**Background**

An industrial automation company sells servo drives and cable sets to builders of feeders, indexing tables and small machine tools. It needs an AC servo motor of 0.9 kW to complete the range, made under contract and sold under its own name. Machine builders bolt it to gearboxes and belt drives that already exist.

**Goals**

- 2.86 N m rated at 3000 rpm, 8.59 N m peak, 5000 rpm top speed, from a 200 to 230 V three-phase drive.
- Shaft load of 725 N radial at the middle of the output end and 360 N axial. Main bearings last 15,000 h at 3000 rpm under both.
- Position feedback of 3000 pulses a turn with index and three commutation signals, on 5 V line drivers.
- Cogging below 3 % of rated torque.
- Factory cost of at most 110 euros at 12,000 a year.

**Constraints**

- Mounting: 130 mm square flange, pilot 110 h7, four 9 mm holes on a 145 mm circle.
- Output: 19 h6, 40 mm long, its tip 58 mm from the mounting face; key 5 x 5 x 25.
- At most 160 mm behind the mounting face, 135 mm above the axis and 6.5 kg.
- Existing cables need MS3102 shell-20 receptacles, with 4 and 17 contacts, facing up. Each takes a 100 N sideways pull at its rim.
- IP65 except where the shaft passes. A shaft seal must be a later option without other changes.
- Ambient up to 40 °C, no fan; frame at most 100 °C.
- The maker is a medium-sized motor works with machining, pressing, winding, moulding and assembly. It buys from foundries, extruders, forges, sheet-metal and rubber shops, platers, board assemblers, and magnet and bearing suppliers.

The designer's answer:

## What the shaft and drive ask

Rated power is 2.86 N m × 314 rad/s = 0.9 kW. The peak is three times rated torque, so the magnetic circuit must carry it briefly and the winding must shed the heat of a third of it.

The radial load acts 38 mm ahead of the mounting face. The front bearing's middle lies 11.65 mm behind that face and the rear one's 82 mm. The front bearing therefore carries 725 × 120 / 70.35 = 1,237 N, and the rear one 512 N. The front end decides the shaft and the flange.

## Fitting 0.9 kW into 160 mm

| Choice | Taken | Rejected, and why |
|---|---|---|
| Winding | One coil on each of 12 teeth, 8 poles; ends stand 8.5 past the iron | Distributed winding: ends of about 25, with the same room for leads behind them, turn 143 into about 175 against a limit of 160 |
| Stator core | Twelve separate teeth | One-piece ring: only 1.3 is left between finished coils at the slot's mouth, no lane for a needle with 1.0 wire |
| Housing | Extruded tube, two end shields | Die-cast cup: 1.5° of draft over 70 is 1.8 a side to cut from the bore, into porous metal that a shrink fit then stretches |
| Encoder | Own bearings, held by a flexure | Disc on the motor shaft, sensor on the shield: 0.08 of heat growth and 0.1 or more of bearing play eat over half of a 0.3 gap |

The cost aim also favours the extrusion: flats and grooves come from the die, and only bores, ends and holes are cut. One top shoulder stops 25 from the middle; the others reach 42.

## Torque from 32 mm of iron

Each phase has four coils of 42 turns, 168 in all. With 0.85 T in the gap, a mean gap radius of 36.5 and a winding and skew factor of 0.837:

3/√2 × 2 × 168 × 0.85 × 0.032 × 0.0365 × 0.837 = 0.59 N m per ampere.

| | Needed | Current |
|---|---|---|
| Rated | 2.86 N m | 4.9 A |
| Peak | 8.59 N m | 14.6 A |

A phase holds about 19 m of wire, or 0.42 Ω cold, so at rated load the copper loses 3 × 4.9² × 0.42 = 30 W cold, and about 40 W hot. Coils are wound tight on thin liners, which pass that heat to tooth and yoke.

Twelve teeth and eight poles cog every 15°. Two rows of magnets turned 7.5° apart put their main ripples in opposition. Each magnet weighs 11 g and pulls outward with 0.011 × 0.0335 × 524² = 101 N at 5000 rpm. Adhesive holds it, and a wound glass band backs that up, with 8 × 101 / (2 × π × 16 × 0.3) = 27 MPa of the several hundred that it bears. Crown to bore is 1.0; after the band and the housing's squeeze, 0.64 of running gap remains.

## Keeping hold of a hot stator

The housing goes on at 180 °C and grips the teeth by 0.165 to 0.2 on diameter. At 100 °C aluminium outgrows iron by 118 × 11.5e-6 × 80 = 0.11, which leaves at least 0.055. Even if the core gives way by half of that, friction of 0.1 holds some 90 N m. The grip is gone near 140 °C. Retaining compound and one set screw back it up. Away from its holes, the housing's stress is at most 0.2/118 × 69 GPa = 117 MPa, below the 170 MPa yield of 6063-T6. At the hole edges it can triple; what that and creep cost in grip has to be worked out.

## Shaft and main bearings

The front bearing is a sealed 6305, fixed both ways: a shaft shoulder and circlip hold its inner ring, and the flange and a retainer plate its outer ring. The rear 6203 slides against a wave washer of 100 N.

With full thrust pulling outward, the front load is 0.56 × 1,237 + 1.85 × 460 = 1,544 N. At C = 23.4 kN that gives 19,000 h at 3000 rpm; radial load alone gives 37,000 h.

The circlip groove, 23.9 across, sees 725 × 41 = 30 N m, or 22 MPa. The step behind the output end and the relief groove at the 32 shoulder see about the same. With a notch factor of 3 that is about 70 MPa. Peak torque adds 6 MPa of shear. C45, good for about 250 MPa in reversed bending, is enough.

The ground 25 journal runs through the whole 45 x 7 pocket in the flange, so a seal can be added later.

## An encoder that ignores the shaft's movement

The hub sits on a 1:10 taper, drawn on by an M4 screw; an M5 screw lifts it off. Two 6802 bearings carry a body that holds lamp and board. Body and disc move together, so the 0.3 sensor gap stays. A spring-steel flexure stops the body turning and yields along the axis.

A pin in the hub runs in a way milled in line with the rotor core's key way, which brings the commutation tracks near the magnets. Slots in the flexure's feet trim by 4.5° each way.

## Sealing, earthing and cables

Gaskets under cover and pedestal are 1.5 thick. Metal pads stop them at 1.15, a squeeze of 23 %, and also earth the castings. O-rings seal both shield joints, and bonded washers the three retainer screws.

The power receptacle's solder cups hang 10 below its base, and the stator lies directly beneath. A pedestal makes that room. Three 1.5 mm² leads pass through a bushed hole to the rear coil ends; earth ends on a lug inside the pedestal. A 14-way plug serves the encoder. The cable shield has its own lug on the rear shield, apart from 0 V.

## Pieces and processes

At 12,000 a year, dies and moulds pay for themselves.

| Pieces | Material | Process and what it asks |
|---|---|---|
| Flange, rear shield, cover, pedestal, encoder body | A380 | Die-cast with draft; fits and main joint faces machined |
| Housing | 6063-T6 | Extruded, sawn; seat and registers bored in one chucking |
| Shaft | C45 | Turned, milled, ground between centres |
| Tooth and rotor sheets | M400-50A, 0.5 | Progressive die; studs lock counted stacks |
| Tooth caps, stator rings, encoder cap | PBT-GF30 V0 | Moulded |
| Slot liners, label | PET | Die-cut; liners folded hot |
| Bearing retainer | DC01 | Stamped, tapped, zinc-plated |
| Balance rings | Brass C260 | Stamped, bored |
| Encoder hub | Brass C360 | Turned, reamed |
| Flexure | Stainless 301 | Stamped and formed |
| Cover and pedestal gaskets | NBR | Die-cut |
| Encoder board | FR4 | Four layers, assembled |

Bearings, magnets, wire, code disc, lamp, receptacles, O-rings and fasteners are bought.

## Assembly and service

1. Wind each tooth, close the ring, peg it, link the coils and varnish.
2. Shrink on the housing.
3. Build and balance the rotor, press it into the flange's bearing and fit the circlip.
4. Guide the rotor in; bolt on the flange, then the rear shield.
5. Fit pedestal and power receptacle.
6. Slide on the finished encoder, tighten its screw to 1 N m, trim the phase and lock the feet.
7. Close the cover, solder the signal receptacle and screw it down.

The encoder can be replaced once the cover is drawn back and the plug pulled; the motor itself stays closed, and the phase is trimmed afresh.

## Check against the brief

| Target | Verdict |
|---|---|
| Rated and peak torque | Rated met by calculation: 4.9 A; heating to be tested. Peak takes 14.6 A before saturation and hot magnets, which are still to be calculated |
| 5000 rpm | To be tested. Winding voltage is 179 V; strong cold magnets may raise it to about 206 V, so on 200 V the drive must weaken the field near top speed; the buyer must say if it can, or the coils need fewer turns |
| Bearing life 15,000 h | Fatigue life met: 19,000 h in front; about 36,000 h behind, at 512 N on C = 9.56 kN. Grease life near 100 °C isn't shown; calculate it and choose the grease to suit |
| 3000 pulses and commutation | Disc met: 3000 lines, index, 8-pole tracks; phase set at assembly. Sensor and line drivers aren't in the model yet |
| Cogging under 3 % | To be tested |
| 160 behind face, 135 above axis | Met: 143 and 119.5, over cap and clasp |
| 6.5 kg | Met: 5.5 kg |
| Mounting, shaft, receptacles | Met: 130 flange, pilot 109.98, four 9 on 145; 19 h6 x 40, tip at 58, key 5 x 5 x 25; shell 20, 4 and 17 contacts, upward |
| IP65, seal option | To be tested; pocket and journal provided |
| 100 N on a receptacle | To be tested; up to about 180 N on one pedestal screw |
| Frame at most 100 °C | To be tested at 40 °C in still air; first, iron loss and the heat shed by frame and mounting plate need a balance |
| 110 euros | Not costed; extruded housing and standard bearings serve it; quotes and work times must be added up before release |

Some weak spots stay open. The hub screw must not exceed 1 N m, since the taper swells the hub under the encoder bearings. The encoder board may reach about 105 °C, so its line drivers and plug must be rated for that; the JST GH plug drawn ends at 85 °C and must be replaced. There is no temperature sensor; overload protection rests with the drive, and the buyer has yet to confirm that it suffices. Without the optional seal, only the front bearing's own seal guards the shaft opening.

design.py (build123d, millimetres) builds the pieces and their assembly, and ends with product, the parts list, where each made piece names the folder of its shop programs. Its other words: bodies: what moves as one, the first standing still; joins: how the copies of a body hold; joints: a tree, each at 0 in the pose drawn; cables: drawn only; order: each copy with the way it comes from, and how far; show: about six seconds of the product at work; stands: false if it is held, hung or bolted down; mounted: what a wall, door or bench holds; in_place: wound, tied or threaded where it sits; carries: the load of its use; yearly: how many are made in a year; spec: the ratings, loads, sizes and flows of such a product; drives: what moves each axis. Part 1 of 2:

FILE: design.py
"""AC servo motor: 130 flange, 0.9 kW at 3000 rpm, twelve teeth, eight poles, optical encoder.

Round pieces are built along their own z. In the product that is x, from the mounting face toward the encoder,
and their y points up. A name that ends in _AT is a distance from the mounting face.
"""
from math import cos, hypot, radians, sin, tan

from build123d import *


# ---- all castings
STOCK = 0.6                     # left on faces that are machined
DRAFT = 1.5
CORE_DRAFT = 2.5
LEAD_IN = 0.5
REAMED = 0.2                    # left by the drill for the reamer
ROOT = 0.6                      # radius at the foot of ribs and bosses

# ---- front flange: 130 servo flange, four holes of 9 on 145, pilot 110 h7
FLANGE = 130
FLANGE_CORNER_D = 165
FLANGE_BLEND = 5
EAR_T = 12
FLANGE_T = 13.5
MOUNT_PCD = 145
MOUNT_D = 9
MOUNT_BOSS = 16
RIM = 2.8
PILOT_D = 109.98
PILOT_H = 4
NOSE_D = 101
NOSE_H = 6
SEAL_D = 45                     # pocket for the optional shaft seal 25 x 45 x 7
SEAL_DEPTH = 7
LIP_D = 35                      # the DIN 471 circlip passes it, spread over the journal
WEB = 4
RIB = 3.6
BOLT_PCD = 133
BOLT_ANGLE = 30
BOLT_HOLE = 6.6
BOLT_BORE = 11
BOLT_SINK = 6.5
RETAINER_PCD = 88
RETAINER_ANGLE = 30
M4_HOLE = 4.5
RETAINER_BORE = 8
RETAINER_SINK = 5.5
BONDED_SEAL = (4.1, 7.2, 1)     # under each retainer screw

# ---- housing
HOUSING_L = 70
TUBE_D = 128
SHOULDER = 42                   # half the width of a flat
SHORT_SHOULDER = 25             # the top flat, on the side away from the label
GROOVE_W = 3
GROOVES = [(27, 3), (36, 1.5)]  # from the middle of a flat, depth
FRONT_BORE = 116
STATOR_BORE = 118
FRONT_SPIGOT_L = 6.5
SPIGOT_L = 4.5                  # of the rear shield
SPIGOT_PLAY = 0.03
CORD = 1.5                      # O-rings
CORD_GROOVE = (1.2, 2, 1.2)     # from the joint, wide, deep
BOLT_THREAD = 16
LEAD_HOLE_D = 10
LEAD_HOLE_AT = 71.5
BUSH = (8, 11, 6.5, 1)          # bore, flange, length, flange's thickness
LOCK_SCREW_AT = 39.5
EARTH_AT = 46
LUG_ANGLE = -20
LABEL = (58, 28, 0.2)

# ---- rear shield and encoder cover
SHIELD_T = 10.5
SHIELD_HOLE = 20
LAND = (114, 44, 62.5)          # turned seat of the cover: diameter, and its tongue's width and height
LAND_H = 0.4
GROUND_XY = (0, 32)             # the frame ground of the signal cable
COVER_END_AT = 143
COVER_WALL = 3
DRUM_D = 87
COVER_LOBES = (91.5, 59.5)
COVER_STEPS = [(52.5, 38), (45.5, 47), (40, 61.5)]    # width, height above the axis
COVER_CROWN = (40, 34)          # flat to this radius, then an arc of that one
COVER_SLOPE = (32, 21)          # the connector block's back leans from this height, by that angle
COVER_FOOT = (82, 4)            # square foot
COVER_PITCH = 71
COVER_SEAT = 60.5
COVER_ROOF = 57
COVER_RIBS = (23.4, 51.5)       # between the ribs that take the receptacle's screws, their underside
COVER_THREAD = (6, 7.2)         # blind: thread, drill
COVER_PADS = 63                 # between the pads at the foot's corners
COVER_PILOT = (80.6, 3)
GASKET_T = 1.5                  # under cover and pedestal: NBR of 50 Shore A, within 0.15
GASKET_GAP = 1.15               # set by machined pads: 23 % of squeeze, 15 % on the thinnest sheet

# ---- pedestal and receptacles: MIL-DTL-5015 shell 20, box mount
POWER_AT = 60.5
SIGNAL_AT = 113.5
PEDESTAL_H = 22
PEDESTAL_W = 39.4
PEDESTAL_FRONT = 26.5
PEDESTAL_WALL = 2.5
PEDESTAL_PITCH = 20             # its two screws, inside the gasket
PEDESTAL_LUG = (10.4, 6)        # wide at the roof, high
PEDESTAL_PADS = (37, 32.8)      # the posts and lugs stand proud of the foot within this field
PEDESTAL_DOWEL_PITCH = 27.6
PEDESTAL_DOWEL_SEAT = 3.5       # depth in the housing
DOWEL = (2, 6)                  # ISO 2338
BASE = 38.1
BASE_T = 3.2
BASE_GASKET_T = 1
BASE_GAP = 0.8                  # squeezed by a fifth
BASE_PITCH = 29.4
BASE_THREAD = (6, 7.2)          # blind: thread, drill
M3_HOLE = 3.4
SHELL_HOLE = 29.5
SHELL_THREAD = (31.75, 25.4 / 18)   # 1 1/4-18 UNEF
SHELL_H = 23
SHELL_NECK = 12
CUP_DROP = 10
CAP_D = 34.8
CAP_H = 10
CAP_LID = 2.5
LUG_T = 0.8
M3_WASHER = (3.1, 6.2, 0.8)     # DIN 127
M4_WASHER = (4.1, 7.6, 0.9)

# ---- bearings: bore, outside, width, outside of the inner ring
# 725 N at the middle of the output end put 1240 N on the front one, a 6305 with C = 23.4 kN.
# At 3000 rpm it lasts 37000 h, and 19000 h if the full thrust pulls outward as well.
FRONT_BEARING = (25, 62, 17, 36.6)
REAR_BEARING = (17, 40, 12, 24.4)
ENCODER_BEARING = (15, 24, 5, 17.9)
BEARING_PROUD = 0.15            # of its boss, so that the retainer clamps the outer ring
REAR_BEARING_AT = 76
JOURNAL_FIT = 0.004
WAVE_GAP = 1.8
RETAINER = (100, 55, 3)         # outside, hole, thickness
CIRCLIP = (23.9, 1.2)           # DIN 471: groove, thickness

# ---- shaft
TIP_AT = -58
OUTPUT_D = 19
OUTPUT_L = 40
COLLAR_D = 24
COLLAR_END_AT = -8              # the ground 25 runs through the whole seal pocket
KEY = (5, 25)                   # DIN 6885 A: side, length
KEYWAY = (3, 30)                # deep, long
KEYWAY_W = KEY[0] - 0.02        # P9: the key sits tight
KEY_ANGLE = -60
SHOULDER_D = 32
CORE_SEAT = 30
CORE_FIT = 0.03
CORE_KEY = (4, 1.5)             # wide, deep
STUB_D = 10                     # at the root of its taper
STUB_TAPER = 1 / 10
STUB_WAY = (2.1, 3.25)          # for the hub's pin: wide, floor's radius
STUB_L = 12
STUB_THREAD = 11

# ---- stator
STACK_AT = 34.5
SHEET = 0.5
SHEETS = 64
TEETH = 12
# The shrink fit is 0.165 to 0.2 in an H7 bore. The housing outgrows the iron by 0.11 at 100 C, and lets go only above 140 C.
STATOR_FIT = 0.2
STATOR_SQUEEZE = 0.055          # how far the shrunk housing pushes each tooth inward
STATOR_R = (STATOR_BORE + STATOR_FIT) / 2
BORE_R = 37
TOOTH_W = 10.5
SLOT_IN = 39.5
SLOT_OUT = 51.5
SHOE_ANGLE = 13
SHOE_TIP = 1.4
TONGUE = 1.2
BACK_GROOVE = (4.4, 0.7)
PEG_R = 56
PEG_D = 2.4
INTERLOCK = (2, 0.25)           # half-sheared studs that hold a stack together: diameter, height
INTERLOCK_FIT = 0.02
TOOTH_INTERLOCKS = [(43, 0), (48.4, 0)]
CAP_PEG = (1.6, 2)              # hole, length
CAP_PEGS = [(39.2, 0), (52.1, 0)]
LINER_T = 0.25
LINER_LAP = 2.5                 # past each end of the iron
FLAP_PLAY = 0.04                # from the slot's middle
FLAP_ENDS = (43, 47.5)          # radii at which the outer and the inner flap end
SADDLE = 3.5
SADDLE_WALL = 1.5
CHEEK = (1.5, 26, 9)            # the outer one: thick, wide, high
COIL_BUILD = (4.5, 5)           # at the shoe, at the yoke
WIRE_D = 1
STATOR_RING = (54.6, 57.7, 2.5)
GATE_FLAT = 57.3                # on the ring's rim, from the axis: the gate's vestige clears the housing

# ---- rotor
POLES = 8
SKEW = 7.5
CORE_R = 31
CORE_INTERLOCK_PCD = 46
MAGNET_T = 5
MAGNET_EDGE = 1.7
MAGNET_ANGLE = 20.5
BAND_T = 0.3
BALANCE_T = 4
BALANCE_FIT = 0.06
BALANCE_HOLES = (12, 46, 3.6)     # count, circle, diameter

# ---- encoder; its z starts at the front of its body
ENCODER_AT = 100
ENCODER_D = 52
ENCODER_H = 16.5
ENCODER_WALL = 2.5
ENCODER_SEAT = 1
ENCODER_SHIM = (21, 23.8, 0.5)  # between the bearings' outer rings: bore, outside, thickness
ENCODER_PAD = 1
DISC = (39, 12, 1)
SENSOR_H = 0.9
# The track's pitch is 0.037. In blue light, through the sensor's window, this gap leaves a contrast of 0.8, and 0.7 if it is 0.15 wider.
SENSOR_GAP = 0.3
TRACK_R = 17.5
TRACK_ANGLE = 180
LAMP = (4.7, 5.5, 7)            # TO-46: diameter, foot, length
LAMP_FLANGE = 5.4
LAMP_SLOT = (4, 4.3, 2)         # for its leads: wide, outward from the lamp, below its foot
LAMP_LEAD = (0.45, 2.54, 22.2)  # thick, apart, the radius at which they rise to the board
LAMP_HOLE = 0.8
HUB_PIN = (2, 4)                # ISO 2338
HUB_PIN_Z = 4
GLUE_PLAY = 0.02
BOARD_T = 1.6
BOARD_HOLE = 9
BOARD_PCD = 45.2
M25_HOLE = 2.8
BOARD_DOWEL_ANGLE = 30          # to each side of the sensor
BOARD_DOWEL_HOLE = 2.05
BOARD_DOWEL_SEAT = 4.5          # depth in the body
ENCODER_CAP = (6, 1.5)          # high, wall
SOCKET = (20.8, 4.3, 4.1)       # JST GH, 14 ways
SOCKET_Y = -12.5
WAYS = 14
WAY_PITCH = 1.25
PLUG_H = 6.5
LATCH_ROOM = 2.5                # beside the plug, to press its latch
FLEXURE_T = 0.3
FLEXURE_BEND = 1.2
FLEXURE_RING = (44, 26)
FLEXURE_PCD = 35
FLEXURE_W = 18
FLEXURE_LEG = 24.5
FLEXURE_FOOT = 36
FLEXURE_SLOT = (32, 8)          # from the axis, long

# ---- places that follow
SHIELD_AT = FLANGE_T + HOUSING_L
BACK_AT = SHIELD_AT + SHIELD_T
COVER_AT = BACK_AT + GASKET_GAP
STACK = SHEETS * SHEET
FLANGE_END_AT = FLANGE_T + FRONT_SPIGOT_L
RETAINER_AT = FLANGE_END_AT + BEARING_PROUD
FRONT_BEARING_AT = RETAINER_AT - FRONT_BEARING[2]
WAVE_AT = REAR_BEARING_AT + REAR_BEARING[2]
STUB_AT = ENCODER_AT - 1
SEAT_END_AT = STACK_AT + STACK + BALANCE_T + 1
DISC_Z = ENCODER_H - SENSOR_H - SENSOR_GAP - DISC[2]
HUB_FLOOR = STUB_AT + STUB_L - ENCODER_AT + 0.5
HUB_WEB = (HUB_FLOOR, HUB_FLOOR + 3)
HUB_PIN_AT = ENCODER_AT + HUB_PIN_Z
FLEXURE_RISE = ENCODER_AT - ENCODER_PAD - BACK_AT
HALF_PITCH = 180 / TEETH


def polar(r, angle):
    return r * cos(radians(angle)), r * sin(radians(angle))


def circle_of(diameter, count, start=0):
    return [polar(diameter / 2, start + 360 * k / count) for k in range(count)]


def square_of(pitch):
    return [(sx * pitch / 2, sy * pitch / 2) for sx, sy in ((1, 1), (-1, 1), (-1, -1), (1, -1))]


MOUNT_HOLES = circle_of(MOUNT_PCD, 4, 45)
BOLTS = circle_of(BOLT_PCD, 4, BOLT_ANGLE)
RETAINER_SCREWS = circle_of(RETAINER_PCD, 3, RETAINER_ANGLE)
COVER_SCREWS = square_of(COVER_PITCH)
BASE_SCREWS = square_of(BASE_PITCH)
PEDESTAL_SCREWS = circle_of(PEDESTAL_PITCH, 2, 90)
FOOT_SCREWS = circle_of(2 * FLEXURE_SLOT[0], 2)
FLEXURE_SCREWS = circle_of(FLEXURE_PCD, 2, 90)
BOARD_SCREWS = circle_of(BOARD_PCD, 3)
LAMP_XY = polar(TRACK_R, TRACK_ANGLE)
LAMP_PADS = [(-LAMP_LEAD[2], side * LAMP_LEAD[1] / 2) for side in (1, -1)]
BOARD_DOWELS = [polar(BOARD_PCD / 2, TRACK_ANGLE + side * BOARD_DOWEL_ANGLE) for side in (1, -1)]
CORE_INTERLOCKS = circle_of(CORE_INTERLOCK_PCD, 4, 45)
PEDESTAL_DOWELS = [(-BASE_PITCH / 2, side * PEDESTAL_DOWEL_PITCH / 2) for side in (1, -1)]
POWER_PINS = square_of(9.2)                                       # insert 20-4
SIGNAL_PINS = [(0, 0), *circle_of(9, 5), *circle_of(18, 11)]      # insert 20-29


def outline(points, plane=Plane.XY):
    """A face through corners (x, y) or (x, y, radius)."""
    with BuildSketch(plane) as sketch:
        Polygon(*[p[:2] for p in points], align=None)
        for p in points:
            if len(p) > 2:
                fillet(sketch.vertices().sort_by_distance((p[0], p[1], 0))[0], p[2])
    return sketch.sketch


def section(points):
    """Half a section through the axis, from (radius, z), to be revolved."""
    return outline(points, Plane.XZ)


def cone(radius, z_wide, z_narrow, draft=CORE_DRAFT):
    """A drafted boss or core pin."""
    narrow = radius - abs(z_wide - z_narrow) * tan(radians(draft))
    with BuildPart() as part:
        revolve(section([(0, z_wide), (radius, z_wide), (narrow, z_narrow), (0, z_narrow)]), Axis.Z)
    return part.part


def rod(diameter, z0, z1):
    with BuildPart() as part:
        with Locations((0, 0, (z0 + z1) / 2)):
            Cylinder(diameter / 2, abs(z1 - z0))
    return part.part


def inside_corners(part, radii=(0, FLANGE), levels=(-FLANGE, FLANGE)):
    """A casting's sharp hollow edges, between two radii and two levels: they get a root radius."""
    sides = {}
    for face in part.faces():
        for edge in face.edges():
            middle = edge @ 0.5
            if radii[0] < hypot(middle.X, middle.Y) < radii[1] and levels[0] < middle.Z < levels[1]:
                sides.setdefault(edge, []).append((face.normal_at(middle), edge % 0.5))
    return [edge for edge, ((normal, along), *other) in sides.items() if other and normal.cross(along).dot(other[0][0]) > 0.15]


def spigot(bore, length, joint, way):
    """A shield's spigot with its O-ring groove, from its end to the joint face."""
    r, (start, width, depth) = (bore - SPIGOT_PLAY) / 2, CORD_GROOVE
    floor = bore / 2 - depth
    steps = [(r - LEAD_IN, length), (r, length - LEAD_IN), (r, start + width), (floor, start + width), (floor, start), (r, start), (r, 0)]
    return [(radius, joint + way * z) for radius, z in steps]


# ================================================================ frame

def body_outline(grooved=False, short=True):
    """The section that housing and shields share: a tube with four flats, and the corners free for the mounting bolts."""
    with BuildSketch() as sketch:
        Rectangle(FLANGE, 2 * SHOULDER)
        Rectangle(2 * SHOULDER, FLANGE)
        if short:
            with Locations((SHORT_SHOULDER, SHOULDER)):
                Rectangle(SHOULDER, SHOULDER, align=(Align.MIN, Align.MIN), mode=Mode.SUBTRACT)
        Circle(TUBE_D / 2)
        on_tube = lambda v: abs(Vector(v).length - TUBE_D / 2) < 0.01
        fillet(sketch.vertices().filter_by(lambda v: not on_tube(v)), 1.5)
        fillet(sketch.vertices().filter_by(on_tube), 3)
        if grooved:
            for turn in (0, 90, 180, 270):
                for offset_, depth in GROOVES:
                    for side in (1, -1):
                        if (turn, side) != (0, 1):
                            with Locations(Rot(0, 0, turn) * Pos(side * offset_, FLANGE / 2)):
                                RectangleRounded(GROOVE_W, 2 * depth, 0.6, mode=Mode.SUBTRACT)
    return sketch.sketch


def rim_cores(bore, start, end, depth, ear=False):
    """What is cored out of a shield's joint face between spigot and rim, along one flat: a pocket toward the bolt,
    and one toward the other shoulder, which in the flange runs on round the ear's boss."""
    rim, bolt_side = FLANGE / 2 - RIM, BOLT_PCD / 2 * sin(radians(BOLT_ANGLE)) - BOLT_BORE / 2 - (2 if ear else 0.5)
    low = BOLTS[0][1] + 3.5
    with BuildPart() as part:
        with BuildSketch():
            add(outline([(-start, rim), (-bolt_side, rim), (-bolt_side, low), (-start, low)]))
            add(outline([(start, rim), (start, low), (end, low), (end, rim)]))
            if ear:
                add(outline([(start, end), (start, low), (rim, low), (rim, end)]))
                with Locations(BOLTS[0]):
                    Circle(BOLT_BORE / 2 + 2, mode=Mode.SUBTRACT)
                with Locations(MOUNT_HOLES[0]):
                    Circle(MOUNT_BOSS / 2, mode=Mode.SUBTRACT)
            Circle(bore / 2 + 1.1, mode=Mode.SUBTRACT)
            fillet(vertices(), 1.2)
        extrude(amount=depth, taper=3)
        fillet(part.edges().filter_by(lambda e: abs(e.center().Z - depth) < 0.01), ROOT)
    return part.part


FLANGE_POCKET = [(SEAL_D / 2 + LEAD_IN, -NOSE_H), (SEAL_D / 2, LEAD_IN - NOSE_H), (SEAL_D / 2, SEAL_DEPTH - NOSE_H), (LIP_D / 2, SEAL_DEPTH - NOSE_H)]
FLANGE_FACE = [(NOSE_D / 2, -NOSE_H), (NOSE_D / 2 + 1, -PILOT_H), (PILOT_D / 2 - LEAD_IN, -PILOT_H), (PILOT_D / 2, LEAD_IN - PILOT_H), (PILOT_D / 2, 0)]
FLANGE_SPIGOT = spigot(FRONT_BORE, FRONT_SPIGOT_L, FLANGE_T, 1)
FLANGE_BORE = [(FRONT_BEARING[1] / 2 + LEAD_IN, FLANGE_END_AT), (FRONT_BEARING[1] / 2, FLANGE_END_AT - LEAD_IN), (FRONT_BEARING[1] / 2, FRONT_BEARING_AT),
               (LIP_D / 2, FRONT_BEARING_AT), (LIP_D / 2, SEAL_DEPTH - NOSE_H)]


def flange_casting():
    front, top, floor = -NOSE_H - STOCK, FLANGE_END_AT + STOCK, WEB - NOSE_H
    ring, boss = FRONT_BORE / 2, FRONT_BEARING[1] / 2
    with BuildPart() as part:
        with BuildSketch(Plane.XY.offset(-STOCK)):
            Rectangle(FLANGE, FLANGE)
            Circle(FLANGE_CORNER_D / 2, mode=Mode.INTERSECT)
            fillet(vertices(), FLANGE_BLEND)
        extrude(amount=FLANGE_T + 2 * STOCK, taper=1)
        # the ears stand free behind
        with BuildSketch(Plane.XY.offset(EAR_T)):
            Rectangle(FLANGE + 10, FLANGE + 10)
            Rectangle(FLANGE + 10, 2 * SHOULDER, mode=Mode.SUBTRACT)
            Rectangle(2 * SHOULDER, FLANGE + 10, mode=Mode.SUBTRACT)
            Circle(TUBE_D / 2, mode=Mode.SUBTRACT)
        extrude(amount=5, mode=Mode.SUBTRACT)
        # pilot and spigot
        revolve(section([(0, front), (NOSE_D / 2 + STOCK, front), (NOSE_D / 2 + 1 + STOCK, -PILOT_H - STOCK), (PILOT_D / 2 + 0.4, -PILOT_H - STOCK),
                         (PILOT_D / 2 + 0.7, 0), (ring + 0.7, 0), (ring + 0.7, FLANGE_T), (ring + 0.4, top), (0, top)]), Axis.Z)
        # hollow behind the web, with six ribs and three bosses
        revolve(section([(boss + 3.8, top), (boss + 4.8, floor, 1), (NOSE_D / 2 - 0.5, floor, 1.5), (ring - 3.7, 4, 3), (ring - 3.1, top)]), Axis.Z, mode=Mode.SUBTRACT)
        with Locations(*[Pos(0, 0, FLANGE_T + STOCK) * Rot(0, 0, turn) for turn in (0, 90, 180, 270)]):
            add(rim_cores(FRONT_BORE, 1.5, SHOULDER + 5, WEB - FLANGE_T - STOCK, ear=True), mode=Mode.SUBTRACT)
        with BuildSketch(Plane.XY.offset(floor - 0.5)):
            with PolarLocations((ring + boss) / 2 - 0.3, 6, RETAINER_ANGLE):
                Rectangle(ring - boss - 4.6, RIB)
        extrude(amount=14, taper=CORE_DRAFT)
        with Locations(*RETAINER_SCREWS):
            add(cone(5.6, floor - 0.5, top))
        fillet(inside_corners(part.part, (boss + 3, ring - 2.5), (floor - 1, EAR_T)), ROOT)
        fillet(inside_corners(part.part, (MOUNT_PCD / 2, FLANGE), (EAR_T - 0.1, EAR_T + 0.1)), 1)
        # cored bores and holes, and a groove that thins the bearing's floor
        pocket, lip, seat = SEAL_DEPTH - NOSE_H - STOCK, FRONT_BEARING_AT - STOCK, FRONT_BEARING_AT + STOCK
        revolve(section([(0, front), (SEAL_D / 2 - 0.4, front), (SEAL_D / 2 - 0.8, pocket, 0.8), (LIP_D / 2 - 0.7, pocket), (LIP_D / 2 - STOCK, lip),
                         (SEAL_D / 2 + 2, lip), (SEAL_D / 2 + 2.3, floor, 0.8), (boss - 3.8, floor, 0.8), (boss - 3.5, seat),
                         (boss - 1, seat, 0.8), (boss - 0.3, top), (0, top)]), Axis.Z, mode=Mode.SUBTRACT)
        with Locations(*MOUNT_HOLES):
            add(cone(MOUNT_D / 2 - 0.3, EAR_T, -STOCK), mode=Mode.SUBTRACT)
        with Locations(*BOLTS):
            add(cone(BOLT_BORE / 2 - 0.3, -STOCK, BOLT_SINK - STOCK, 3.5), mode=Mode.SUBTRACT)
            add(cone(BOLT_HOLE / 2 - 0.3, FLANGE_T + STOCK, BOLT_SINK - STOCK, 3.5), mode=Mode.SUBTRACT)
        with Locations(*RETAINER_SCREWS):
            add(cone(RETAINER_BORE / 2 - 0.3, front, RETAINER_SINK - NOSE_H - STOCK, 3.5), mode=Mode.SUBTRACT)
            add(cone(M4_HOLE / 2 - 0.2, top, RETAINER_SINK - NOSE_H - STOCK, 2.2), mode=Mode.SUBTRACT)
    return part.part


def make_front_flange():
    rim = FLANGE_CORNER_D / 2 + 1
    with BuildPart() as part:
        add(flange_casting())
        revolve(section([*FLANGE_POCKET[:-1], *FLANGE_BORE[::-1], *FLANGE_SPIGOT, (rim, FLANGE_T), (rim, 0), *FLANGE_FACE[::-1]]), Axis.Z, mode=Mode.INTERSECT)
        with Locations(*MOUNT_HOLES):
            add(rod(MOUNT_D, 0, EAR_T), mode=Mode.SUBTRACT)
        with Locations(*BOLTS):
            add(rod(BOLT_HOLE, 0, FLANGE_T), mode=Mode.SUBTRACT)
            add(rod(BOLT_BORE, 0, BOLT_SINK), mode=Mode.SUBTRACT)
        with Locations(*RETAINER_SCREWS):
            add(rod(M4_HOLE, -NOSE_H, FLANGE_END_AT), mode=Mode.SUBTRACT)
            add(rod(RETAINER_BORE, -NOSE_H, RETAINER_SINK - NOSE_H), mode=Mode.SUBTRACT)
    return part.part


HOUSING_BORE = [(STATOR_BORE / 2 + LEAD_IN, HOUSING_L), (STATOR_BORE / 2, HOUSING_L - 0.9), (STATOR_BORE / 2, STACK_AT - FLANGE_T),
                (FRONT_BORE / 2, STACK_AT - FLANGE_T), (FRONT_BORE / 2, 0.9), (FRONT_BORE / 2 + LEAD_IN, 0)]
# holes in the top flat, under the pedestal: across, from the housing's front
PEDESTAL_HOLES = [(y, POWER_AT - FLANGE_T + x) for x, y in PEDESTAL_SCREWS]
DOWEL_HOLES = [(y, POWER_AT - FLANGE_T + x) for x, y in PEDESTAL_DOWELS]
INNER_SCREWS = [(0, LOCK_SCREW_AT - FLANGE_T), (0, EARTH_AT - FLANGE_T)]
LEAD_HOLE = (0, LEAD_HOLE_AT - FLANGE_T)
BOLT_DRILL = BOLT_THREAD + 3


def tapped(d, pitch, thread, drill):
    """A blind tapped hole from z = 0 upward, with the drill's point."""
    core = (d - pitch) / 2
    with BuildPart() as part:
        revolve(section([(0, 0), (d / 2, 0), (d / 2, thread), (core, thread), (core, drill), (0, drill + core * tan(radians(20)))]), Axis.Z)
    return part.part


def blind_hole(d, depth):
    """A drilled hole from z = 0 upward, with the drill's point."""
    with BuildPart() as part:
        revolve(section([(0, 0), (d / 2, 0), (d / 2, depth), (0, depth + d / 2 * tan(radians(20)))]), Axis.Z)
    return part.part


def dowel_seat(depth):
    """Reamed to that depth, where the dowel stops; the drill goes 1 further."""
    with BuildPart() as part:
        add(blind_hole(DOWEL[0] - REAMED, depth + 1))
        add(rod(DOWEL[0], 0, depth))
    return part.part


def make_housing():
    top = Plane(origin=(0, FLANGE / 2, 0), x_dir=(1, 0, 0), z_dir=(0, -1, 0))
    with BuildPart() as part:
        extrude(body_outline(grooved=True), HOUSING_L)
        revolve(section([(0, HOUSING_L), *HOUSING_BORE, (0, 0)]), Axis.Z, mode=Mode.SUBTRACT)
        with Locations(*BOLTS):
            with Locations(Pos(0, 0, 0), Pos(0, 0, HOUSING_L) * Rot(180, 0, 0)):
                add(tapped(6, 1, BOLT_THREAD, BOLT_DRILL), mode=Mode.SUBTRACT)
        with BuildSketch(top):
            with Locations(*PEDESTAL_HOLES, *INNER_SCREWS):
                Circle(4 / 2)
            with Locations(LEAD_HOLE):
                Circle(LEAD_HOLE_D / 2)
        extrude(amount=12, mode=Mode.SUBTRACT)
        with Locations(top * Pos(*LEAD_HOLE)):
            add(cone(LEAD_HOLE_D / 2 + LEAD_IN, 0, LEAD_IN, 45), mode=Mode.SUBTRACT)
        with Locations(*[top * Pos(*xy) for xy in DOWEL_HOLES]):
            add(dowel_seat(PEDESTAL_DOWEL_SEAT), mode=Mode.SUBTRACT)
    return part.part


SHIELD_BOSS = REAR_BEARING_AT - SHIELD_AT
SHIELD_FLOOR = WAVE_AT + WAVE_GAP - SHIELD_AT
SHIELD_SPIGOT = spigot(STATOR_BORE, SPIGOT_L, 0, -1)
SHIELD_BORE = [(REAR_BEARING[1] / 2 + LEAD_IN, SHIELD_BOSS), (REAR_BEARING[1] / 2, SHIELD_BOSS + LEAD_IN), (REAR_BEARING[1] / 2, SHIELD_FLOOR),
               (SHIELD_HOLE / 2, SHIELD_FLOOR), (SHIELD_HOLE / 2, SHIELD_T)]
COVER_BOSS = 1.5                # where the bosses of the cover's screws end
FOOT_BOSS = 2                   # and those of the flexure's and the ground's
PILOT_TOP = SHIELD_T + COVER_PILOT[1]
SHIELD_PILOT = [(COVER_PILOT[0] / 2 - LEAD_IN, PILOT_TOP), (COVER_PILOT[0] / 2, PILOT_TOP - LEAD_IN), (COVER_PILOT[0] / 2, SHIELD_T)]
SHIELD_WELL = [(COVER_PILOT[0] / 2 - 2.3, PILOT_TOP), (COVER_PILOT[0] / 2 - 2.3, SHIELD_T), (SHIELD_HOLE / 2, SHIELD_T)]


def shield_cores():
    """Pockets in the joint face: two along each flat, and a pin behind each bolt."""
    depth = SHIELD_T - WEB
    return [*[Pos(0, 0, -STOCK) * Rot(0, 0, turn) * rim_cores(STATOR_BORE, 9, (SHOULDER if turn else SHORT_SHOULDER) - RIM, depth + STOCK) for turn in (0, 90, 180, 270)],
            *[Pos(*xy) * cone(2, -STOCK, depth, 3) for xy in circle_of(STATOR_BORE + 7, 4, BOLT_ANGLE + 6.5)]]


def shield_casting():
    ring, boss, floor = STATOR_BORE / 2, REAR_BEARING[1] / 2, SHIELD_T - WEB
    lip, nose, back, land = -SPIGOT_L - STOCK, SHIELD_BOSS - STOCK, SHIELD_T - LAND_H, SHIELD_T + STOCK
    with BuildPart() as part:
        extrude(Pos(0, 0, -STOCK) * body_outline(), back + STOCK, taper=DRAFT)
        fillet(part.edges().group_by(Axis.Z)[-1], 1)
        # spigot, hollow, bearing boss, ribs and bosses
        add(cone(ring + 0.7, 0, lip, 3.5))
        revolve(section([(0, lip), (ring - 3.1, lip), (ring - 3.7, floor, 1.5), (boss + 4.8, floor, 1.5), (boss + 4.2, lip)]), Axis.Z, mode=Mode.SUBTRACT)
        add(cone(boss + 4.4, 0, nose))
        add(shield_cores(), mode=Mode.SUBTRACT)
        with BuildSketch(Plane.XY.offset(floor + 0.5)):
            with PolarLocations((ring + boss) / 2, 8):
                Rectangle(ring - boss - 4, RIB - 0.4)
        extrude(amount=-4.5, taper=CORE_DRAFT)
        with Locations(*COVER_SCREWS):
            add(cone(4.6, floor + 0.5, COVER_BOSS))
        with BuildSketch(Plane.XY.offset(floor + 0.5)):
            with PolarLocations(ring - 5, 4, 45):
                Rectangle(5, 4.4)
        extrude(amount=COVER_BOSS - floor - 0.5, taper=CORE_DRAFT)
        with Locations(*FOOT_SCREWS):
            add(cone(3.7, floor + 0.5, FOOT_BOSS))
        with Locations(GROUND_XY):
            add(cone(4.2, floor + 0.5, FOOT_BOSS))
        fillet(inside_corners(part.part, (boss + 4.6, ring - 2), (0, floor + 0.5)), 0.5)
        # land and pilot for the cover
        with BuildSketch(Plane.XY.offset(back)):
            Circle(LAND[0] / 2)
            RectangleRounded(*LAND[1:], 2, align=(Align.CENTER, Align.MIN))
        extrude(amount=land - back, taper=15)
        outside, inside = SHIELD_PILOT[-1][0], SHIELD_WELL[0][0]
        revolve(section([(outside + 0.6, land), (outside + 0.4, PILOT_TOP + STOCK), (inside - 0.4, PILOT_TOP + STOCK), (inside - 0.7, land)]), Axis.Z)
        fillet(inside_corners(part.part, (inside - 1, outside + 1), (land - 0.1, land + 0.1)), ROOT)
        # cored bore and holes
        revolve(section([(0, nose), (boss - 0.3, nose), (boss - 0.9, SHIELD_FLOOR - STOCK, 0.8), (SHIELD_HOLE / 2 - 0.4, SHIELD_FLOOR - STOCK),
                         (SHIELD_HOLE / 2 - 0.8, land), (0, land)]), Axis.Z, mode=Mode.SUBTRACT)
        with Locations(*BOLTS):
            add(cone(BOLT_HOLE / 2 - 0.2, back, -STOCK, 3), mode=Mode.SUBTRACT)
    return part.part


def make_rear_shield():
    rim = FLANGE_CORNER_D / 2
    with BuildPart() as part:
        add(shield_casting())
        revolve(section([*SHIELD_BORE[:-1], *SHIELD_WELL[::-1], *SHIELD_PILOT, (rim, SHIELD_T), (rim, 0), *SHIELD_SPIGOT[::-1], (30, -SPIGOT_L), (30, SHIELD_BOSS)]), Axis.Z, mode=Mode.INTERSECT)
        for places, d in ((BOLTS, BOLT_HOLE), (FOOT_SCREWS, 3), ([GROUND_XY], 4)):
            with Locations(*places):
                add(rod(d, 0, SHIELD_T), mode=Mode.SUBTRACT)
        with Locations(*[Pos(x, y, SHIELD_T) * Rot(180, 0, 0) for x, y in COVER_SCREWS]):
            add(tapped(4, 0.7, *COVER_THREAD), mode=Mode.SUBTRACT)
    return part.part


COVER_L = COVER_END_AT - COVER_AT
SIGNAL_Z = SIGNAL_AT - COVER_AT
COVER_MOUTH = -GASKET_GAP - STOCK       # as cast


def cover_outline():
    with BuildSketch() as sketch:
        Circle(DRUM_D / 2)
        Rectangle(*COVER_LOBES)
        for width, height in COVER_STEPS:
            Rectangle(width, height, align=(Align.CENTER, Align.MIN))
        corners = [(side * width / 2, y) for side in (1, -1) for width, y in (*COVER_STEPS, *[(COVER_LOBES[0], up * COVER_LOBES[1] / 2) for up in (1, -1)])]
        outer = lambda v: any(hypot(v.X - x, v.Y - y) < 0.01 for x, y in corners)
        fillet(sketch.vertices().filter_by(lambda v: not outer(v)), 1.1)
        fillet(sketch.vertices().filter_by(outer), 1.6)
    return sketch.sketch


def cover_room(narrower=0):
    with BuildSketch() as sketch:
        Circle(DRUM_D / 2 - COVER_WALL)
        Rectangle(COVER_LOBES[0] - 2 * COVER_WALL, COVER_LOBES[1] - 2 * COVER_WALL)
        Rectangle(COVER_STEPS[-1][0] - 5.2 - narrower, COVER_RIBS[1], align=(Align.CENTER, Align.MIN))
        Rectangle(COVER_RIBS[0], COVER_ROOF, align=(Align.CENTER, Align.MIN))
        rib_edge = lambda v: hypot(abs(v.X) - COVER_RIBS[0] / 2, v.Y - COVER_RIBS[1]) < 0.01
        fillet(sketch.vertices().filter_by(lambda v: not rib_edge(v)), 2.4)
        fillet(sketch.vertices().filter_by(rib_edge), 1)
    return sketch.sketch


def crown(inset):
    """The cover's back: flat in the middle, rounded toward the rim."""
    (flat, arc), (height, lean) = COVER_CROWN, COVER_SLOPE
    with BuildPart() as part:
        with Locations((0, 0, COVER_L - inset)):
            Cylinder(flat + arc - inset, COVER_L + 10, align=(Align.CENTER, Align.CENTER, Align.MAX), rotation=(0, 0, -90))
        fillet(part.edges().group_by(Axis.Z)[-1], arc - inset)
        with Locations(Pos(0, height, COVER_L) * Rot(-lean, 0, 0) * Pos(0, 0, -inset)):
            Box(200, 200, 50, align=(Align.CENTER, Align.CENTER, Align.MIN), mode=Mode.SUBTRACT)
    return part.part


def cover_hollow():
    with BuildPart() as part:
        extrude(Pos(0, 0, COVER_MOUTH) * cover_room(), COVER_L + 1)
        draft(part.faces().filter_by(lambda f: f.bounding_box().size.Z > 1), Plane.XY.offset(-STOCK), DRAFT)
        add(crown(COVER_WALL), mode=Mode.INTERSECT)
    return part.part


COVER_TOP = Plane(origin=(0, COVER_SEAT, SIGNAL_Z), x_dir=(1, 0, 0), z_dir=(0, -1, 0))
COVER_WINDOW = COVER_TOP.location * cone(SHELL_HOLE / 2 + 0.3, -2, 10.5, 3)


def cover_casting():
    side, thick = COVER_FOOT
    with BuildPart() as part:
        extrude(Pos(0, 0, COVER_MOUTH) * cover_outline(), COVER_L + 3)
        draft(part.faces().filter_by(lambda f: f.bounding_box().size.Z > 1), Plane.XY.offset(-STOCK), 1)
        add(crown(0), mode=Mode.INTERSECT)
        walls = part.faces().filter_by(lambda f: f.bounding_box().min.Z < 0)
        fillet(walls.edges().filter_by(lambda e: e.bounding_box().min.Z > thick), ROOT)
        with BuildSketch(Plane.XY.offset(COVER_MOUTH)):
            RectangleRounded(side, side, 5.5)
        extrude(amount=thick - COVER_MOUTH, taper=CORE_DRAFT)
        add(cover_hollow(), mode=Mode.SUBTRACT)
        fillet(inside_corners(part.part), 0.8)
        add(COVER_WINDOW, mode=Mode.SUBTRACT)
    return part.part


def make_encoder_cover():
    """Four bare pads come down on the shield's turned land: that earths it, and sets the gasket's squeeze."""
    with BuildPart() as part:
        add(cover_casting())
        split(bisect_by=Plane.XY.offset(-GASKET_GAP))
        with BuildSketch():
            Rectangle(COVER_PADS, FLANGE)
            Rectangle(FLANGE, COVER_PADS)
        extrude(amount=-GASKET_GAP, mode=Mode.SUBTRACT)
        split(bisect_by=COVER_TOP)
        with Locations(*COVER_SCREWS):
            add(rod(M4_HOLE, -GASKET_GAP, COVER_FOOT[1]), mode=Mode.SUBTRACT)
        with Locations(*[COVER_TOP * Pos(*xy) for xy in BASE_SCREWS]):
            add(tapped(3, 0.5, *BASE_THREAD), mode=Mode.SUBTRACT)
    return part.part


def cover_gasket_outline():
    with BuildSketch() as sketch:
        add(cover_outline())
        offset(amount=0.2)
        add(cover_room(narrower=1), mode=Mode.SUBTRACT)
    return sketch.sketch


def make_cover_gasket():
    with BuildPart() as part:
        extrude(cover_gasket_outline(), GASKET_T)
    return part.part


PEDESTAL_FOOT = -GASKET_GAP - STOCK     # as cast
PADS_X = (PEDESTAL_PADS[1] - PEDESTAL_PADS[0]) / 2      # the middle of the pads' field
DOWEL_ROOM = (DOWEL[0] + 0.1, DOWEL[1] - PEDESTAL_DOWEL_SEAT + 0.7)
PEDESTAL_WINDOW = cone(SHELL_HOLE / 2 + 0.2, PEDESTAL_H, PEDESTAL_LUG[1])


def pedestal_block(inset, top):
    """The pedestal, or with an inset the room inside it. It stands on z = 0 under the receptacle; its front leans back in an arc."""
    half, lean = PEDESTAL_W / 2 - inset, tan(radians(2 if inset else 1))
    front, roof, low = inset - PEDESTAL_FRONT, inset - PEDESTAL_W / 2, PEDESTAL_FOOT
    with BuildPart() as part:
        with BuildSketch(Plane.XZ):
            with BuildLine():
                foot = Line((front, low), (front + 0.3, 5))
                arc = TangentArc(foot @ 1, (roof + 0.4 - inset / 2, top), tangent=foot % 1)
                Polyline(arc @ 1, (half - lean * (top + 1), top), (half, low), foot @ 0)
            make_face()
        extrude(amount=PEDESTAL_W, both=True)
        extrude(outline([(-half, low), (half, low), (half - lean * (top + 2), top + 1), (lean * (top + 2) - half, top + 1)], Plane.YZ), PEDESTAL_W, both=True, mode=Mode.INTERSECT)
        fillet(part.edges().filter_by(lambda e: e.bounding_box().size.Z > 1), 3 - inset / 2)
    return part.part


def pedestal_hollow():
    """A post for each of the receptacle's screws, and two more that the window's core cuts down to lugs."""
    roof = PEDESTAL_H - 3
    with BuildPart() as part:
        add(pedestal_block(PEDESTAL_WALL, roof))
        with BuildSketch(Plane.XY.offset(roof + 1)):
            for x, y in BASE_SCREWS:
                with Locations((x + 2 * (x > 0), y + (2 if y > 0 else -2))):
                    RectangleRounded(7.6 + 4 * (x > 0), 11.6, 3.7)
            with Locations(*[(x, 2 * y) for x, y in PEDESTAL_SCREWS]):
                SlotOverall(PEDESTAL_PITCH + PEDESTAL_LUG[0] - 1, PEDESTAL_LUG[0], rotation=90)
        extrude(amount=PEDESTAL_FOOT - roof - 2, taper=2, mode=Mode.SUBTRACT)
    return part.part


def pedestal_casting():
    with BuildPart() as part:
        add(pedestal_block(0, PEDESTAL_H))
        add(pedestal_hollow(), mode=Mode.SUBTRACT)
        add(PEDESTAL_WINDOW, mode=Mode.SUBTRACT)
    return part.part


def make_pedestal():
    """Its four posts and two lugs come down on the housing's bare metal: that earths it, sets the gasket's squeeze, and bears the cable's pull."""
    with BuildPart() as part:
        add(pedestal_casting())
        split(bisect_by=Plane.XY.offset(-GASKET_GAP))
        with BuildSketch():
            Rectangle(2 * PEDESTAL_W, 2 * PEDESTAL_W)
            with Locations((PADS_X, 0)):
                Rectangle(*PEDESTAL_PADS, mode=Mode.SUBTRACT)
        extrude(amount=-GASKET_GAP, mode=Mode.SUBTRACT)
        with Locations(*PEDESTAL_SCREWS):
            add(rod(M4_HOLE, -GASKET_GAP, PEDESTAL_LUG[1]), mode=Mode.SUBTRACT)
        with Locations(*[(x, y, -GASKET_GAP) for x, y in PEDESTAL_DOWELS]):
            add(blind_hole(*DOWEL_ROOM), mode=Mode.SUBTRACT)
        with Locations(*[Pos(x, y, PEDESTAL_H) * Rot(180, 0, 0) for x, y in BASE_SCREWS]):
            add(tapped(3, 0.5, *BASE_THREAD), mode=Mode.SUBTRACT)
    return part.part


def make_pedestal_gasket():
    """Its window fits round the pedestal's posts, which keep it in place."""
    with BuildPart() as part:
        with BuildSketch():
            with Locations(((PEDESTAL_W / 2 - PEDESTAL_FRONT) / 2, 0)):
                RectangleRounded(PEDESTAL_W / 2 + PEDESTAL_FRONT, PEDESTAL_W, 3)
                RectangleRounded(PEDESTAL_W / 2 + PEDESTAL_FRONT - 6.2, PEDESTAL_PITCH, 2, mode=Mode.SUBTRACT)
            with Locations((PEDESTAL_W / 2 - 3.1, 0)):
                RectangleRounded(PEDESTAL_W - 4.6, PEDESTAL_W - 6.2, 0.5, align=(Align.MAX, Align.CENTER), mode=Mode.SUBTRACT)
        extrude(amount=GASKET_T)
    return part.part


def make_label():
    with BuildPart() as part:
        with BuildSketch():
            RectangleRounded(*LABEL[:2], 1)
        extrude(amount=LABEL[2])
    return part.part


def make_bearing_retainer():
    outside, hole, thick = RETAINER
    with BuildPart() as part:
        with BuildSketch():
            Circle(outside / 2)
            Circle(hole / 2, mode=Mode.SUBTRACT)
            with Locations(*RETAINER_SCREWS):
                Circle(4 / 2, mode=Mode.SUBTRACT)
        extrude(amount=thick)
    return part.part


# ================================================================ stator

SLOT_END = SLOT_OUT * tan(radians(HALF_PITCH))
SHOE_CORNER = polar(BORE_R + SHOE_TIP, SHOE_ANGLE)


def tooth_outline():
    """One sheet of a tooth, along +x: a tongue on one side of the yoke, a groove on the other."""
    half, (groove_w, groove_d) = TOOTH_W / 2, BACK_GROOVE
    middle = (STATOR_R + SLOT_OUT / cos(radians(HALF_PITCH))) / 2
    swing = TONGUE / radians(middle)
    with BuildSketch() as sketch:
        with BuildLine():
            for side in (1, -1):
                FilletPolyline((SLOT_OUT, side * SLOT_END), (SLOT_OUT, side * half), (SLOT_IN, side * half), (SHOE_CORNER[0], side * SHOE_CORNER[1]), radius=2 * LINER_T)
                Line((SHOE_CORNER[0], side * SHOE_CORNER[1]), polar(BORE_R, side * SHOE_ANGLE))
                Polyline((SLOT_OUT, side * SLOT_END), polar(middle, side * HALF_PITCH + swing), polar(STATOR_R, side * HALF_PITCH))
            CenterArc((0, 0), BORE_R, -SHOE_ANGLE, 2 * SHOE_ANGLE)
            CenterArc((0, 0), STATOR_R, -HALF_PITCH, 2 * HALF_PITCH)
        make_face()
        with Locations((STATOR_R, 0)):
            Rectangle(2 * groove_d, groove_w, mode=Mode.SUBTRACT)
        with Locations((PEG_R, 0)):
            Circle(PEG_D / 2, mode=Mode.SUBTRACT)
        with Locations(*CAP_PEGS):
            Circle(CAP_PEG[0] / 2, mode=Mode.SUBTRACT)
    return sketch.sketch


def interlocked(shape, places):
    """A sheet with half-sheared studs below and their pits above. The die presses each onto the one before."""
    d, high = INTERLOCK
    with BuildPart() as part:
        extrude(shape, SHEET)
        with Locations(*places):
            add(rod(d + INTERLOCK_FIT, -high, 0))
            add(rod(d, SHEET - high, SHEET), mode=Mode.SUBTRACT)
    return part.part


def pierced(shape, places):
    """The first sheet of a stack: the die pierces its studs out, which parts it from the stack before."""
    with BuildPart() as part:
        extrude(shape, SHEET)
        with Locations(*places):
            add(rod(INTERLOCK[0], 0, SHEET), mode=Mode.SUBTRACT)
    return part.part


def make_tooth_lamination():
    return interlocked(tooth_outline(), TOOTH_INTERLOCKS)


def make_tooth_end_lamination():
    return pierced(tooth_outline(), TOOTH_INTERLOCKS)


def beside_middle(r, gap):
    """A point in the slot, at that gap from the slot's middle."""
    return Vector(polar(r, HALF_PITCH)) + Vector(polar(gap, HALF_PITCH - 90))


def liner_face(inset):
    """Corners of the liner's outer face, or with an inset of its inner one: outer flap, yoke, tooth, shoe and on across the slot's mouth, inner flap."""
    outer, inner = FLAP_PLAY + inset, FLAP_PLAY + LINER_T + 0.02 + inset
    middle, root = polar(1, HALF_PITCH), Vector(SLOT_IN, TOOTH_W / 2)
    shoe = (Vector(SHOE_CORNER) - root).normalized()
    sides = [Axis(beside_middle(0, outer), middle), Axis((SLOT_OUT - inset, 0), (0, 1)), Axis((0, TOOTH_W / 2 + inset), (1, 0)),
             Axis(root + Vector(shoe.Y, -shoe.X) * inset, shoe), Axis(beside_middle(0, inner), middle)]
    return [beside_middle(FLAP_ENDS[0], outer), *[a.intersect(b) for a, b in zip(sides, sides[1:])], beside_middle(FLAP_ENDS[1], inner)]


def make_slot_liner():
    """It wraps one side of a coil all round. The flaps are held open for winding, and then lap each other by 4.5:
    two liners part the phases and shut the slot's mouth, and every way from wire to iron is 2.5 or longer."""
    with BuildPart() as part:
        with BuildSketch():
            with BuildLine():
                outside = FilletPolyline(*liner_face(0), radius=2 * LINER_T)
                inside = FilletPolyline(*liner_face(LINER_T), radius=LINER_T)
                Line(outside @ 0, inside @ 0)
                Line(outside @ 1, inside @ 1)
            make_face()
        extrude(amount=STACK / 2 + LINER_LAP, both=True)
    return part.part


COIL_IN = SLOT_IN + LINER_T
COIL_OUT = SLOT_OUT - LINER_T
COIL_CORE = TOOTH_W / 2 + LINER_T                   # half the width that the wire is wound on
COIL_BEND = SADDLE - LINER_LAP


def saddle_hollow():
    with BuildPart() as part:
        with BuildSketch():
            with Locations(((SLOT_IN + SLOT_OUT) / 2, 0)):
                RectangleRounded(SLOT_OUT - SLOT_IN - 2 * SADDLE_WALL, TOOTH_W - 2 * SADDLE_WALL, 1)
        extrude(amount=SADDLE - SADDLE_WALL, taper=2)
        fillet(part.edges().group_by(Axis.Z)[-1], 0.5)
    return part.part


def make_tooth_cap():
    """It sits on the tooth's end at z = 0, on two pegs, and carries the tooth's flanks on under the liners; two cheeks keep the wire."""
    (thick, wide, high), half, edge = CHEEK, TOOTH_W / 2, COIL_BEND - LINER_T
    with BuildPart() as part:
        with BuildSketch():
            with BuildLine():
                bore = CenterArc((0, 0), BORE_R + 0.2, SHOE_ANGLE, -2 * SHOE_ANGLE)
                Polyline(bore @ 1, (SHOE_CORNER[0], -SHOE_CORNER[1]), (SLOT_IN, -half), (SLOT_IN, half), SHOE_CORNER, bore @ 0)
            make_face()
            with Locations((SLOT_OUT + thick / 2, 0)):
                RectangleRounded(thick, wide, 0.5)
        extrude(amount=high, taper=1)
        extrude(outline([(-half, 0), (half, 0), (half, SADDLE, edge), (-half, SADDLE, edge)], Plane.YZ.offset(SLOT_IN - 0.5)), SLOT_OUT - SLOT_IN + 1)
        add(saddle_hollow(), mode=Mode.SUBTRACT)
        with Locations(*CAP_PEGS):
            add(pin(CAP_PEG[0] - 0.08, -CAP_PEG[1]))
        # two notches hold the wire's ends while it is wound
        for y in (-6, 6):
            extrude(outline([(y - 0.9, 5), (y + 0.9, 5), (y + 1.1, high), (y - 1.1, high)], Plane.YZ.offset(SLOT_OUT - 1)), thick + 2, mode=Mode.SUBTRACT)
    return part.part


def coil_build(x):
    """How thick the winding lies at x: four layers, and a fifth toward the yoke."""
    return COIL_BUILD[0] + (COIL_BUILD[1] - COIL_BUILD[0]) * (x - COIL_IN) / (COIL_OUT - COIL_IN)


def make_coil():
    """It is wound tight on the liners, through which its heat goes into tooth and yoke."""
    with BuildPart() as part:
        for x in (COIL_IN, COIL_OUT):
            with BuildSketch(Plane.YZ.offset(x)):
                RectangleRounded(2 * (COIL_CORE + coil_build(x)), STACK + 2 * (SADDLE + coil_build(x)), COIL_BEND + coil_build(x))
        loft(ruled=True)
        with BuildSketch(Plane.YZ.offset(COIL_IN)):
            RectangleRounded(2 * COIL_CORE, STACK + 2 * SADDLE, COIL_BEND)
        extrude(amount=COIL_OUT - COIL_IN, mode=Mode.SUBTRACT)
        chamfer([edge for face in part.faces().filter_by(Plane.YZ) for edge in face.inner_wires()[0].edges()], WIRE_D / 4)
    return part.part


def make_stator_ring():
    """Twelve pegs hold the teeth in a ring until the housing does."""
    inside, outside, thick = STATOR_RING
    with BuildPart() as part:
        revolve(section([(inside, 0), (outside, 0), (outside - 0.1, thick, 0.5), (inside + 0.1, thick, 0.5)]), Axis.Z)
        split(bisect_by=Plane.YZ.offset(GATE_FLAT).rotated((0, -DRAFT, 0)), keep=Keep.BOTTOM)
        with PolarLocations(PEG_R, TEETH):
            add(pin(PEG_D - 0.06, -3))
    return part.part


def pin(diameter, length):
    """A pin from z = 0 with a lead-in at its tip."""
    r, tip = diameter / 2, 0.3 if length > 0 else -0.3
    with BuildPart() as part:
        revolve(section([(0, 0), (r, 0), (r, length - tip), (r - abs(tip), length), (0, length)]), Axis.Z)
    return part.part


# ================================================================ rotor

OUTPUT_END_AT = TIP_AT + OUTPUT_L
BALANCE_AT = STACK_AT - BALANCE_T
OUTPUT_R = OUTPUT_D / 2 - 0.003                     # h6
FRONT_JOURNAL = (FRONT_BEARING[0] + JOURNAL_FIT) / 2
REAR_JOURNAL = (REAR_BEARING[0] + JOURNAL_FIT) / 2
SEAT_R = (CORE_SEAT + CORE_FIT) / 2
CLIP_AT = FRONT_BEARING_AT - CIRCLIP[1]


def stub_radius(x):
    """The taper that centres and drives the encoder's hub."""
    return (STUB_D - STUB_TAPER * (x - STUB_AT)) / 2


STUB_END_AT = STUB_AT + STUB_L
STUB = [(stub_radius(STUB_END_AT) - LEAD_IN, STUB_END_AT), *[(stub_radius(x), x) for x in (STUB_END_AT - LEAD_IN, STUB_AT)]]
STUB_WAY_AT = HUB_PIN_AT - HUB_PIN[0] / 2 - 0.6
SHAFT_FRONT = [(OUTPUT_R - 0.8, TIP_AT), (OUTPUT_R, TIP_AT + 0.8), (OUTPUT_R, OUTPUT_END_AT), (COLLAR_D / 2 - LEAD_IN, OUTPUT_END_AT), (COLLAR_D / 2, OUTPUT_END_AT + LEAD_IN),
               (COLLAR_D / 2, COLLAR_END_AT), (FRONT_JOURNAL, COLLAR_END_AT + 1), (FRONT_JOURNAL, RETAINER_AT), (SHOULDER_D / 2 - LEAD_IN, RETAINER_AT), (SHOULDER_D / 2, RETAINER_AT + LEAD_IN)]

SHAFT_REAR = [*STUB, (6.5, STUB_AT), (7, STUB_AT - LEAD_IN), (7, WAVE_AT + 2),
              (REAR_JOURNAL - LEAD_IN, WAVE_AT + 2), (REAR_JOURNAL, WAVE_AT + 1), (REAR_JOURNAL, REAR_BEARING_AT), (11 - LEAD_IN, REAR_BEARING_AT), (11, REAR_BEARING_AT - LEAD_IN),
              (11, SEAT_END_AT), (SEAT_R - LEAD_IN, SEAT_END_AT), (SEAT_R, SEAT_END_AT - 1), (SEAT_R, BALANCE_AT), (SHOULDER_D / 2, BALANCE_AT)]
# where, how wide, floor's radius: the circlip's groove, and a relief for the wheel at each ground shoulder
FRONT_GROOVES = [(CLIP_AT - 0.1, CIRCLIP[1] + 0.1, CIRCLIP[0] / 2), (RETAINER_AT - 1.3, 1.3, FRONT_JOURNAL - 0.25)]
REAR_GROOVES = [(REAR_BEARING_AT, 1.3, REAR_JOURNAL - 0.25), (BALANCE_AT, 1.3, SEAT_R - 0.25)]
CENTRE_HOLE = 3
REAR_CENTRE = 5


def make_shaft():
    end = STUB_END_AT
    with BuildPart() as part:
        revolve(section([(0, TIP_AT + CENTRE_HOLE / 2 / tan(radians(30))), (CENTRE_HOLE / 2, TIP_AT), *SHAFT_FRONT, *SHAFT_REAR[::-1],
                         (REAR_CENTRE / 2, end), (0, end - REAR_CENTRE / 2 / tan(radians(30)))]), Axis.Z)
        for z, width, floor in FRONT_GROOVES + REAR_GROOVES:
            revolve(section([(floor, z), (floor + 2, z), (floor + 2, z + width), (floor, z + width)]), Axis.Z, mode=Mode.SUBTRACT)
        with Locations(Pos(0, 0, end) * Rot(180, 0, 0)):
            add(tapped(4, 0.7, STUB_THREAD, STUB_THREAD + 2.5), mode=Mode.SUBTRACT)
        # the key's way is open at the tip
        with BuildSketch(Plane.YZ.offset(OUTPUT_D / 2 - KEYWAY[0])):
            with Locations((0, TIP_AT)):
                SlotOverall(2 * KEYWAY[1], KEYWAY_W, rotation=90)
        extrude(amount=KEY[0], mode=Mode.SUBTRACT)
        # the way for the laminations' tabs is open to the rear
        with BuildSketch(Plane.YZ.offset(CORE_SEAT / 2 - CORE_KEY[1])):
            with Locations((0, SEAT_END_AT)):
                SlotOverall(2 * (SEAT_END_AT - STACK_AT + CORE_KEY[0] / 2), CORE_KEY[0], rotation=90)
        extrude(amount=CORE_KEY[0], mode=Mode.SUBTRACT)
        # the way for the hub's pin lies in line with it, and clocks the encoder to the magnets
        with BuildSketch(Plane.YZ.offset(STUB_WAY[1])):
            with Locations((0, end)):
                SlotOverall(2 * (end - STUB_WAY_AT), STUB_WAY[0], rotation=90)
        extrude(amount=STUB_D / 2, mode=Mode.SUBTRACT)
    return part.part


def rotor_outline():
    """Nibs place the magnets. They lie half the skew off the tab, so the second stack is only turned over."""
    with BuildSketch() as sketch:
        Circle(CORE_R)
        with PolarLocations(CORE_R, POLES, SKEW / 2 + 180 / POLES):
            Rectangle(1.4, 2)
        Circle(CORE_SEAT / 2, mode=Mode.SUBTRACT)
        with Locations((CORE_SEAT / 2, 0)):
            Rectangle(2 * CORE_KEY[1] - 0.4, CORE_KEY[0] - 0.06)
    return sketch.sketch


def make_rotor_lamination():
    return interlocked(rotor_outline(), CORE_INTERLOCKS)


def make_rotor_end_lamination():
    return pierced(rotor_outline(), CORE_INTERLOCKS)


def make_magnet():
    seat = CORE_R + 0.03
    with BuildPart() as part:
        with BuildSketch():
            with BuildLine():
                inner = CenterArc((0, 0), seat, -MAGNET_ANGLE, 2 * MAGNET_ANGLE)
                outer = ThreePointArc(polar(CORE_R + MAGNET_EDGE, -MAGNET_ANGLE), (CORE_R + MAGNET_T, 0), polar(CORE_R + MAGNET_EDGE, MAGNET_ANGLE))
                Line(inner @ 0, outer @ 0)
                Line(inner @ 1, outer @ 1)
            make_face()
        extrude(amount=STACK / 2)
    return part.part


def ring(inside, outside, length, edge=0):
    with BuildPart() as part:
        with BuildSketch():
            Circle(outside / 2)
            Circle(inside / 2, mode=Mode.SUBTRACT)
        extrude(amount=length)
        if edge:
            chamfer(part.edges().filter_by(GeomType.CIRCLE).group_by(SortBy.RADIUS)[-1], edge)
    return part.part


def make_magnet_band():
    return ring(2 * (CORE_R + MAGNET_T), 2 * (CORE_R + MAGNET_T + BAND_T), STACK)


BALANCE_R = SEAT_R - BALANCE_FIT / 2
BALANCE_BORE = [(BALANCE_R + 0.3, BALANCE_T), (BALANCE_R, BALANCE_T - 0.3), (BALANCE_R, 0)]


def make_balance_ring():
    count, circle, hole = BALANCE_HOLES
    with BuildPart() as part:
        revolve(section([*BALANCE_BORE, (CORE_R, 0), (CORE_R, BALANCE_T)]), Axis.Z)
        with PolarLocations(circle / 2, count):
            add(rod(hole, 0, BALANCE_T), mode=Mode.SUBTRACT)
    return part.part


# ================================================================ encoder

ENCODER_BOSS = ENCODER_SEAT + 2 * ENCODER_BEARING[2] + ENCODER_SHIM[2]
ENCODER_SEAT_R = (ENCODER_BEARING[1] + GLUE_PLAY) / 2
ENCODER_BORE = [(ENCODER_SEAT_R + 0.3, ENCODER_BOSS), (ENCODER_SEAT_R, ENCODER_BOSS - 0.3), (ENCODER_SEAT_R, ENCODER_SEAT),
                (ENCODER_BEARING[1] / 2 - 1.5, ENCODER_SEAT), (ENCODER_BEARING[1] / 2 - 1.5, 0)]
LAMP_BOSS = 8
FLEXURE_BOSS = 6
BOARD_THREAD = (6, 7.5)


def encoder_casting():
    r, seat, rim, top = ENCODER_D / 2, ENCODER_BEARING[1] / 2, ENCODER_H + STOCK, ENCODER_BOSS + STOCK
    with BuildPart() as part:
        revolve(section([(seat - 2.1, 0), (r - 0.45, 0, 1), (r, rim), (r - ENCODER_WALL, rim), (r - ENCODER_WALL - 0.65, ENCODER_WALL, 1), (seat + 2.9, ENCODER_WALL, 1),
                         (seat + 2.4, top), (seat - 0.3, top), (seat - 0.8, ENCODER_SEAT + STOCK), (seat - 1.9, ENCODER_SEAT + STOCK)]), Axis.Z)
        with Locations(*BOARD_SCREWS, *BOARD_DOWELS):
            add(cone(2.9, 2, rim, 2))
        with BuildSketch(Plane.XY.offset(1)):
            for angle in (90, 270):
                with PolarLocations(TRACK_R + 1.6, 1, angle):
                    Rectangle(11, 6.6)
        extrude(amount=FLEXURE_BOSS - 1, taper=CORE_DRAFT)
        with BuildSketch(Plane.XY.offset(1)):
            with PolarLocations(TRACK_R + 1.3, 1, TRACK_ANGLE):
                Rectangle(11, 8.4)
        extrude(amount=LAMP_BOSS - 1, taper=CORE_DRAFT)
        with Locations(*FLEXURE_SCREWS):
            add(cone(3.5, 0, -ENCODER_PAD, 10))
        fillet(inside_corners(part.part), ROOT)
    return part.part
